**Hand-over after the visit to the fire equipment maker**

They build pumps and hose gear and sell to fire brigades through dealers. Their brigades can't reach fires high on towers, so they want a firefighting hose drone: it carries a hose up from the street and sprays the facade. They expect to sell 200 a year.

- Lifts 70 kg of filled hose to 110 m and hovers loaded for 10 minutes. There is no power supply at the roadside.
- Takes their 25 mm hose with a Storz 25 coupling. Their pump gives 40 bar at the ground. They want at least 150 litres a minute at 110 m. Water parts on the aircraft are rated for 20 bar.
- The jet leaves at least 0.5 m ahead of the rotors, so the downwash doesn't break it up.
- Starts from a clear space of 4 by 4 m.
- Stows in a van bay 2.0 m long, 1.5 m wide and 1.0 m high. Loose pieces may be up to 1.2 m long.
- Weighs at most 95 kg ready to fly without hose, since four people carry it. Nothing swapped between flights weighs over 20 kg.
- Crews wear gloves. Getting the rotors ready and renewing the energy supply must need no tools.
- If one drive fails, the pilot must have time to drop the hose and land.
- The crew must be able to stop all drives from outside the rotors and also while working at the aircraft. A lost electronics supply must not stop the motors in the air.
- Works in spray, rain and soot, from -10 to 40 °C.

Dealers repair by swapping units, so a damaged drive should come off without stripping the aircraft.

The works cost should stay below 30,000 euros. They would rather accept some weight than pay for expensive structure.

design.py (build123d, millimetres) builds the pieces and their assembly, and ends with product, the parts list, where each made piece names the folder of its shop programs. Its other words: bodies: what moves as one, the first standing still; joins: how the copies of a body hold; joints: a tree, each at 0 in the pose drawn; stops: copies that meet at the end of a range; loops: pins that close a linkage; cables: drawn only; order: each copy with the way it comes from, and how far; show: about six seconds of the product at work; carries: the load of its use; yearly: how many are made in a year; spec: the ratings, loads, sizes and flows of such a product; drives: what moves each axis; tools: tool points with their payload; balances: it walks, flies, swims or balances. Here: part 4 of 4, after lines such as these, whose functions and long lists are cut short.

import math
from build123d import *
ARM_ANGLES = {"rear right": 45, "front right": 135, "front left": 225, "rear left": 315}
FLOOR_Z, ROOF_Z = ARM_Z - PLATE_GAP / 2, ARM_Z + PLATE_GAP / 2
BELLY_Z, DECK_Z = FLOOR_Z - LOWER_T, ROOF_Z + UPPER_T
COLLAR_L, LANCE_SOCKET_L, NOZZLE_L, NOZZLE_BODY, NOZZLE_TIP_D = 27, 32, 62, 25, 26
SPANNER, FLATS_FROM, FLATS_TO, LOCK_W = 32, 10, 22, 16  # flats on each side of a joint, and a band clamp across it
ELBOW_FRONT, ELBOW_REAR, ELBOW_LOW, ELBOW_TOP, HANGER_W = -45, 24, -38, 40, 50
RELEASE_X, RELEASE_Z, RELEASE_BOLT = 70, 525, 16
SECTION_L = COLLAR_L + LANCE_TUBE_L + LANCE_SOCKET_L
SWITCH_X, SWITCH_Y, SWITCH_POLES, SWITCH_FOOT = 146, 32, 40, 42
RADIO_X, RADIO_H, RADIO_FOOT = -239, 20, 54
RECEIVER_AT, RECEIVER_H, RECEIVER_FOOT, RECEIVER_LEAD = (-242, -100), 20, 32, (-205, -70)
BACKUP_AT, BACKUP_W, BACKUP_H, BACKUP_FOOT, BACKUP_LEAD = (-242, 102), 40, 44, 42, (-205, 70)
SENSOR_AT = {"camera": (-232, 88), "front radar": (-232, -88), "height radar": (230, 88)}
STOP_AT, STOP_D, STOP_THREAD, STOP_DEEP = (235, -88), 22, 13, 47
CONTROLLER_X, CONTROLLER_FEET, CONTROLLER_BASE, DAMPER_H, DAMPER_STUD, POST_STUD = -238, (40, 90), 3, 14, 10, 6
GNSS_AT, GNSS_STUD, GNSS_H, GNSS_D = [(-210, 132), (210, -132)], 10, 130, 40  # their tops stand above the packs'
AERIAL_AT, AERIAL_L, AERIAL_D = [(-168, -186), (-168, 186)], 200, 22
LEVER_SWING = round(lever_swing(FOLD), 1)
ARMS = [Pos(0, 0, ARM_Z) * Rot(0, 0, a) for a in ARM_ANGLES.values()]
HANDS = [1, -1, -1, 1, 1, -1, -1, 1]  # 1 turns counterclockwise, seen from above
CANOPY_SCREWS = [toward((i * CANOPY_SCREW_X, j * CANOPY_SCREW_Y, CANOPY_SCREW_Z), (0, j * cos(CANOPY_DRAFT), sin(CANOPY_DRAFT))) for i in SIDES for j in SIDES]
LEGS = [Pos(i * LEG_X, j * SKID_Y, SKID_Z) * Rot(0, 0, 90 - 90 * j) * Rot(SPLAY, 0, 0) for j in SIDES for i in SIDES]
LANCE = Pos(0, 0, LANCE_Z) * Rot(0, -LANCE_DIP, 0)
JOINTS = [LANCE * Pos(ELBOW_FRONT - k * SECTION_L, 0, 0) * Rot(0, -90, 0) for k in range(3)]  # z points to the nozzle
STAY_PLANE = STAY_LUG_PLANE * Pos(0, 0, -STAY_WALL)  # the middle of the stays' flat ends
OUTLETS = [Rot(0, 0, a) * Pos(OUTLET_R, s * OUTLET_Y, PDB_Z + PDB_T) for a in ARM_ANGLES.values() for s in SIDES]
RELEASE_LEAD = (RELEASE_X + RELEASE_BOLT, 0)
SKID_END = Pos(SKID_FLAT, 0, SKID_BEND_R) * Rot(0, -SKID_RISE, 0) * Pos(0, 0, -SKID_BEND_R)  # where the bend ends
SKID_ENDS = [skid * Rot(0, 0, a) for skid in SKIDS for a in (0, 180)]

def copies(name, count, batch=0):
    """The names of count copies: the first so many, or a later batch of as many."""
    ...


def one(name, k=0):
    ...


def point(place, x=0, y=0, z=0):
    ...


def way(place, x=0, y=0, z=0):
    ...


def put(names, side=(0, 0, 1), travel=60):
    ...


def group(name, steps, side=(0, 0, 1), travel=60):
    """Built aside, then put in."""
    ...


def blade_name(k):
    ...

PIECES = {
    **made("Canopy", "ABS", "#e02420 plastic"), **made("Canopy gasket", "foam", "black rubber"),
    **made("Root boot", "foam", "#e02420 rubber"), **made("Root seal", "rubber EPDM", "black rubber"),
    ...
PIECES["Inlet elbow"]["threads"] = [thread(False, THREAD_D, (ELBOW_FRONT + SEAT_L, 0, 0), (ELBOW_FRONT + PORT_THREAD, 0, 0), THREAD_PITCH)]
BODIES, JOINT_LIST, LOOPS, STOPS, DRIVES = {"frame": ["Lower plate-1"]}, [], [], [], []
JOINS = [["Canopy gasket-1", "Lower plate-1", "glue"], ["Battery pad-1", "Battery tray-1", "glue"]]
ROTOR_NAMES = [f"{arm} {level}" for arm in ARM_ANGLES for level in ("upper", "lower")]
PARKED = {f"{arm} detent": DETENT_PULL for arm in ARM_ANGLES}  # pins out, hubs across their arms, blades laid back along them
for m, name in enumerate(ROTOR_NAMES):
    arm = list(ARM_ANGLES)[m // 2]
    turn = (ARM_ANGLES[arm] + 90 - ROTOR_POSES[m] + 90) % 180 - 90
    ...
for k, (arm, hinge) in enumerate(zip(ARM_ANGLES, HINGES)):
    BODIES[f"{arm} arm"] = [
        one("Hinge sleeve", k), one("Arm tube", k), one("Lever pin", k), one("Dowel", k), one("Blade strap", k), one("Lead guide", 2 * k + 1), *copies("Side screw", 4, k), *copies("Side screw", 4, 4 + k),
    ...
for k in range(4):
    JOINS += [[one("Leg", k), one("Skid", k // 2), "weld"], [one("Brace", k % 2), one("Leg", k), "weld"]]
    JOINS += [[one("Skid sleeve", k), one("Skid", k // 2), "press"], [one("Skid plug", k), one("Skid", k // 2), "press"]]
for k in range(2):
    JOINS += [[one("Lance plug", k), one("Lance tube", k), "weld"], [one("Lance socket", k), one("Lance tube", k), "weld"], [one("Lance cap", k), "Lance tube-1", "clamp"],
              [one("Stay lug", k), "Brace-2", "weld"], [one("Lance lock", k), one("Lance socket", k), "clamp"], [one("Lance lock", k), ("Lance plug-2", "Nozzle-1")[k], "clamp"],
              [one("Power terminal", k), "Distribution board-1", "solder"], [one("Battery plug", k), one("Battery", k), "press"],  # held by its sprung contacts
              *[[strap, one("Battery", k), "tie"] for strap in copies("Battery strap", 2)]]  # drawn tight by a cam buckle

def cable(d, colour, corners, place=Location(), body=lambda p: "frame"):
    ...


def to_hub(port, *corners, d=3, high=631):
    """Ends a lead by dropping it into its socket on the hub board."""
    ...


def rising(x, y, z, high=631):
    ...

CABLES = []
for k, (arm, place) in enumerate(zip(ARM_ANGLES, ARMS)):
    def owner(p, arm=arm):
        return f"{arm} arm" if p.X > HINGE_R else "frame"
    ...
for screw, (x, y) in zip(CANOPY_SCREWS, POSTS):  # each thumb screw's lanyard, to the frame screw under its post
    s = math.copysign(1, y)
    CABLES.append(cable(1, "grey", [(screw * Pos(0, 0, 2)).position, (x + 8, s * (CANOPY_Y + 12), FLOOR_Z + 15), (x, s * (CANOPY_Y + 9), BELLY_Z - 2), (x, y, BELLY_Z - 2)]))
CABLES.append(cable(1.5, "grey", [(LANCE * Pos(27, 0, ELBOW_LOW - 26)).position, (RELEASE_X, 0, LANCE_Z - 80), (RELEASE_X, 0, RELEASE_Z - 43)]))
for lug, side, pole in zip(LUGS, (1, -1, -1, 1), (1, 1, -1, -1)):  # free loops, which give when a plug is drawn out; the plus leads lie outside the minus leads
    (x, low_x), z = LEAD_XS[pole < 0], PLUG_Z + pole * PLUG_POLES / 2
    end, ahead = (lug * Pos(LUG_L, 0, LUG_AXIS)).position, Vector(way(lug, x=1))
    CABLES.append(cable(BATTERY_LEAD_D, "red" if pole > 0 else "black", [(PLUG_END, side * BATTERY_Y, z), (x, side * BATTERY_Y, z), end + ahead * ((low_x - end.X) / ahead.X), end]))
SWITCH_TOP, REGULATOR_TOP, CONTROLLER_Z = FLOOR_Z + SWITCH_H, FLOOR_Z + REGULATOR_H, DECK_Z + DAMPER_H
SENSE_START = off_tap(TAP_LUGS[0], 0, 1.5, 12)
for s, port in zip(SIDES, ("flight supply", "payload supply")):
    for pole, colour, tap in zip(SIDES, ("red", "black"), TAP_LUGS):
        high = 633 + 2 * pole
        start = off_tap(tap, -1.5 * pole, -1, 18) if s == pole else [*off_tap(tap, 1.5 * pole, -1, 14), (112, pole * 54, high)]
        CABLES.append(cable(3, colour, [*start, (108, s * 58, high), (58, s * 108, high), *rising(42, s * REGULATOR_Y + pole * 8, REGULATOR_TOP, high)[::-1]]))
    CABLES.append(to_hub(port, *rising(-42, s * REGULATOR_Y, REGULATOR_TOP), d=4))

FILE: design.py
CABLES += [
    cable(2, "red", [*SENSE_START, (SENSE_START[1].X, SENSE_START[1].Y, 635), *rising(SWITCH_X + 6, 16 - SWITCH_Y, SWITCH_TOP, 635)[::-1]]),  # the packs' voltage, to the shunt
    to_hub("coil", *rising(SWITCH_X - 6, SWITCH_Y - 16, SWITCH_TOP, 627), (90, 6, 627), high=627),
    to_hub("shunt", *rising(SWITCH_X - 6, 16 - SWITCH_Y, SWITCH_TOP, 627), (90, -6, 627), high=627),
    to_hub("stop", *rising(*STOP_AT, BELLY_Z + STOP_DEEP, 622), (190, -78, 627), (100, -44, 627), high=627),
    to_hub("release", *rising(*RELEASE_LEAD, RELEASE_Z + 22, 636), high=636),
    to_hub("radio", *rising(RADIO_X + 10, -28, FLOOR_Z + RADIO_H, 600), high=600),
    to_hub("receiver", (RECEIVER_AT[0] + 18, RECEIVER_AT[1] + 16, DECK_Z + 15), *rising(*RECEIVER_LEAD, 618, DECK_Z + 15)[::-1], high=618),
    to_hub("backup", (BACKUP_AT[0] + BACKUP_W / 2, BACKUP_AT[1] - 16, DECK_Z + 15), *rising(*BACKUP_LEAD, 611, DECK_Z + 15)[::-1], d=3.5, high=611),
    *[to_hub(port, *rising(CONTROLLER_X + x, y, CONTROLLER_Z, high), d=3.5, high=high)
      for port, x, y, high in (("controller", 3, -3, 622), ("throttle", 3, 3, 622), ("first feed", -3, 3, 616), ("second feed", -3, -3, 610))],
    to_hub("nose antenna", *rising(*GNSS_AT[0], DECK_Z - 10, 620), high=620),
    to_hub("tail antenna", *rising(*GNSS_AT[1], DECK_Z - 10, 620), (190, -84, 622), (100, -50, 622), (-100, -44, 627), high=627),
    to_hub("front radar", *rising(*SENSOR_AT["front radar"], BELLY_Z, 606), high=606),
    to_hub("height radar", *rising(*SENSOR_AT["height radar"], BELLY_Z, 622), (190, 78, 627), (100, 44, 627), high=627),
    to_hub("camera", *rising(SENSOR_AT["camera"][0] + 2.5, SENSOR_AT["camera"][1], BELLY_Z, 628), high=628),
    cable(4, "blue", [*rising(SENSOR_AT["camera"][0] - 2, SENSOR_AT["camera"][1], BELLY_Z, 604), *rising(RADIO_X + 5, 36, FLOOR_Z + RADIO_H, 604)[::-1]]),  # video
    *[cable(2.5, "black", [(x, y, BELLY_Z + 11.5), (x - 36, y - s * 36, BELLY_Z + 11.5), (x - 52, s * 110, 598), *rising(RADIO_X - 8, s * 24, FLOOR_Z + RADIO_H, 598)[::-1]])
      for (x, y), s in zip(AERIAL_AT, (-1, 1))],
]

UP, BELOW = (0, 0, 1), (0, 0, -1)
NOSE = way(LANCE, x=-1)
gear = [put("Skid-1"), put(copies("Leg", 2), way(LEGS[0], z=1)), put(copies("Brace", 2), (0, -1, 0)), put(copies("Leg", 2, 1), (0, -1, 0)), put("Skid-2", way(LEGS[2], z=-1)),
        put(copies("Stay lug", 2), way(STAY_PLANE, x=-1), 30)]
ORDER = group("landing gear", gear)
for k in range(4):
    ORDER += [{"put": [one("Skid sleeve", k)], "along": one("Skid", k // 2)}, put(one("Skid plug", k), way(SKID_ENDS[k] * SKID_END, x=1), 20),
              put(one("Leg socket", k), way(LEGS[k], z=1)), put(one("Leg bolt", k), way(LEGS[k], x=1)), put(one("Leg nut", k), way(LEGS[k], x=-1), 20)]
ORDER += [put("Lower plate-1"), put(copies("Socket screw", 8)), put(["Canopy gasket-1", "Belly grommet-1"]),
          put(copies("Standoff", 4) + copies("Canopy post", 4)), put(copies("Frame screw", 8), BELOW, 25)]
ORDER += group("hanger", [put("Right cheek-1"), put(["Inlet elbow-1", "Hose release-1"], (0, -1, 0)), put("Left cheek-1", (0, -1, 0)),
                          put(copies("Hanger bolt", 4), (0, -1, 0), 80), put(copies("Hanger nut", 4), (0, 1, 0), 20), put("Hose coupling-1", way(LANCE, z=-1), 30)], BELOW)
ORDER += [put(copies("Cheek screw", 8), BELOW, 15), put(["Camera-1", "Front radar-1", "Height radar-1", "Stop button-1", *copies("Radio antenna", 2)], BELOW, 40),
          put([*copies("Sensor screw", 6), "Button nut-1", *copies("Antenna nut", 2)]), put("Stop contacts-1"),
          put([*copies("Tall post", 4), *copies("Short post", 4), "Contactor-1", "Current shunt-1", "Radio-1", *copies("Regulator", 2)], UP, 90)]
ORDER += group("distribution", [put("Distribution board-1"), put(copies("Power socket", 8) + copies("Branch fuse", 8) + copies("Power terminal", 2))])
ORDER += [put("Hub board-1"), put(copies("Unit screw", 14) + copies("Board screw", 4)), put(copies("Bus bar", 2) + copies("Cable lug", 4)[::2]),
          put(copies("Cable lug", 4)[1::2]), put(copies("Tap lug", 2)), put(copies("Terminal screw", 8)), put(copies("Terminal cap", 8))]
for k, (arm, place) in enumerate(zip(ARM_ANGLES, ARMS)):
    out, left, right = way(place, x=1), way(place, y=1), way(place, y=-1)
    steps = [put(one("Root block", k)), put(one("Shear pin", 2 * k), UP, 20), put(one("Shear pin", 2 * k + 1), BELOW, 20), put(one("Root tube", k), out, 110),
             put(one("Root boot", k), out, 290), put(one("Hinge fork", k), out, 90), put(one("Lead guide", 2 * k), out, 30)]
    steps += [put([one("Root screw", m), one("Fork screw", m)], side, 20) for m, side in ((2 * k, left), (2 * k + 1, right))]
    ORDER += group(f"{arm} root", steps, UP, 90)
ORDER += [put(copies("Block screw", 16), BELOW, 25), put(copies("Web", 4), UP, 90)]
for k, (arm, place) in enumerate(zip(ARM_ANGLES, ARMS)):
    out, back, left, right = way(place, x=1), way(place, x=-1), way(place, y=1), way(place, y=-1)
    steps = [put(one("Hinge sleeve", k)), put(one("Lead guide", 2 * k + 1), back, 30), put(one("Arm tube", k), out, 100), {"put": [one("Blade strap", k)], "in_place": "wound"}]
    for m, side in ((2 * k, left), (2 * k + 1, right)):
        steps += [put([one("Hinge bush", m), one("Sleeve screw", m)], side, 30)]
    steps += [put(one("Latch lever", k)), put([one("Lever pin", k), one("Trunnion", k)], left)]
    for m in range(2):
        steps += group(f"{arm} link {m + 1}", [put(one("Latch link", 2 * k + m)), put(one("Back nut", 2 * k + m), out, 35)], back, 30)
    steps += [put(copies("Link spring", 2, k), out, 15), put(copies("Link nut", 2, k), out, 15)]
    for m, side, other in ((2 * k + 1, BELOW, UP), (2 * k, UP, BELOW)):
        unit = [one("Motor base", m), one("Motor stator", m), one("Motor bell", m), *copies("Motor bearing", 2, m)]
        steps += group(f"{ROTOR_NAMES[m]} drive", [put(one("Pod half", m)), *([put(one("Dowel", k), UP)] if m % 2 else []), put(unit, side), put(copies("Motor screw", 4, m), other)], side)
    for m, end, side in ((2 * k, UP, left), (2 * k + 1, BELOW, right)):
        steps += [put(copies("Pod screw", 2, m), end, 45), *group(f"{ROTOR_NAMES[m]} controller", [put(one("Speed controller", m)), put(one("Feed plug", m), [-v for v in side], 20)], side)]
        steps += [put([*copies("Side screw", 2, m), one("Phase plug", m)], side, 25)]
        steps += group(f"{ROTOR_NAMES[m]} cover", [put(one("Pod cover", m)), put(one("Position lamp", m), [-v for v in side])], side)
        steps += [put(copies("Side screw", 2, 8 + m), side, 35)]
    ORDER += group(f"{arm} arm", steps, out)
    ORDER += [put([one("Hinge pin", k), one("Catch pin", k)], left, 80), put([one("Hinge nut", k), one("Catch nut", k)], right, 20), put(one("Detent pin", k), left, 35)]
    for m, side in ((2 * k, left), (2 * k + 1, right)):
        ORDER += [put(one("Brake lining", 3 * m), side, 20), put(one("Fold quadrant", 2 * m), side, 20), put([one("Brake lining", 3 * m + 1), *copies("Quadrant spacer", 2, m)], side, 20)]
        ORDER += [put(one("Fold quadrant", 2 * m + 1), side, 20), put([one("Brake lining", 3 * m + 2), *copies("Quadrant screw", 2, m)], side, 20)]
        ORDER += [put(one(name, m), side, 30) for name in ("Pressure washer", "Brake spring", "Brake stud")]
    ORDER += [{"put": [one("Root seal", k)], "path": [way(place, x=-15), [0, 0, 90]]}]  # once the leads are threaded in from the pod
ORDER += [{"put": [one("Power plug", m)], "path": [way(outlet, x=12), [0, 0, 90]]} for m, outlet in enumerate(OUTLETS)]
ORDER += group("deck", [put("Upper plate-1"), put(copies("Deck grommet", 3), UP, 15), {"put": ["Edge trim-1"], "in_place": "wound"},
                        put([*copies("Satellite antenna", 2), *copies("Damper", 4), "Stop receiver-1", "Backup battery-1"]), put(copies("Receiver screw", 2) + copies("Backup screw", 2)), put(copies("Mast nut", 2), BELOW, 20)])
ORDER += [put(copies("Block screw", 16, 1) + copies("Frame screw", 8, 1), UP, 25), put("Flight controller-1"), put(copies("Damper nut", 4))]
for k in range(2):
    section = [put(one("Lance tube", k)), put(one("Lance plug", k), way(LANCE, x=1), 70), put(one("Lance socket", k), NOSE, 70), put(one("O-ring", k), way(LANCE, x=1), 25)]
    ORDER += group(f"lance section {k + 1}", section, NOSE, 260)
ORDER += group("nozzle", [put("Nozzle-1"), put("O-ring-3", way(LANCE, x=1), 25)], NOSE, 30)

ORDER += [put("Lance lock-1", NOSE, SECTION_L + NOZZLE_L + LOCK_W), put("Lance lock-2", NOSE, NOZZLE_L + LOCK_W)]
ORDER += [{"put": ["Lance saddle-1"], "path": [way(LANCE, x=-200), [0, 0, 60]]}, put("Hanger bolt-5", (0, -1, 0), 80), put("Hanger nut-5", (0, 1, 0), 20)]
ORDER += [put(["Lance cap-1", "Stay saddle-1"], way(LANCE, z=-1)), put("Lance cap-2", way(LANCE, z=1)), put(copies("Cap screw", 2), way(LANCE, z=-1)), put(copies("Cap screw", 2, 1), way(LANCE, z=1))]
ORDER += [put(copies("Stay", 2), way(STAY_PLANE, z=-1), 40), put(copies("Stay bolt", 2) + copies("Stay screw", 2), way(STAY_PLANE, z=-1), 35), put(copies("Stay nut", 2), way(STAY_PLANE, z=1), 25)]
ORDER += [put(copies("Tray spacer", 8)), put("Battery tray-1"), put(copies("Tray screw", 8)), put("Battery pad-1"), put("Battery-1", UP, 130), put("Battery-2", UP, 130),
          {"put": copies("Battery strap", 2), "in_place": "wound"}, put(copies("Battery plug", 2), (1, 0, 0), 20), put("Canopy-1", UP, 250)]
ORDER += [put(one("Canopy screw", k), way(p, z=1), 20) for k, p in enumerate(CANOPY_SCREWS)]
for m, name in enumerate(ROTOR_NAMES):
    side, other, washers = (UP, BELOW)[m % 2], (BELOW, UP)[m % 2], copies("Blade washer", 4, m)
    steps = [put(one("Hub yoke", m)), put(copies("Blade spring", 2, m), side, 30), put(washers[::2], side, 30), put([blade_name(2 * m + b) for b in range(2)], side, 30), put(washers[1::2], side, 30),
             put(one("Hub plate", m), side, 30), put(copies("Blade screw", 2, m), side, 45), put(copies("Blade nut", 2, m), other, 15)]
    ORDER += [*group(f"{name} propeller", steps, side, 30), put(copies("Hub screw", 4, m), side, 45)]

SHOW = [
    {"move": PARKED, "seconds": 0.8},
    {"move": {f"{arm} lever": LEVER_SWING for arm in ARM_ANGLES}, "seconds": 1},
    {"move": {f"{arm} lever": 0 for arm in ARM_ANGLES}, "seconds": 1},
    {"move": {name: 0 for name in PARKED}, "seconds": 0.7},
    {"move": {f"{name} rotor": 1800 * hand for name, hand in zip(ROTOR_NAMES, HANDS)}, "seconds": 3, "steady": True}]

product = {
    "name": "Firefighting hose drone",
    "yearly": 200,
    "pieces": PIECES,
    "bodies": BODIES,
    "joins": JOINS,
    "joints": JOINT_LIST,
    "loops": LOOPS,
    "stops": STOPS,
    "drives": DRIVES,
    "tools": [{"on": "Hose release-1", "at": [RELEASE_X, 0, RELEASE_Z - 39], "payload_kg": 70}],  # the hose hangs here by its sling, and reaches the coupling slack
    "balances": True,
    "cables": CABLES,
    "order": ORDER,
    "show": SHOW,
    "carries": [{"on": ["Hose release-1"], "newtons": 690}],
    "spec": {
        "grams": 93000,
        "volts": 67, "watts": 28000, "run_hours": 0.17,
        # The lance is rated for the pump's 40 bar, which a blocked nozzle can bring. With a 40 bar pump and 110 m of 25 hose, lift takes 11 and friction 20: 9 bar and 200 L/min at the nozzle
        "loads": [{"on": "Nozzle-1", "newtons": 315, "way": way(LANCE, x=1)}, {"in": "Lance tube-1", "bar": 40}, {"in": "Inlet elbow-1", "bar": 40}],
        "flows": [{"of": "water", "bar": 20, "in": point(LANCE, z=ELBOW_LOW - 58), "out": point(JOINTS[2], z=NOZZLE_L - 3), "bore": 9}]},
}
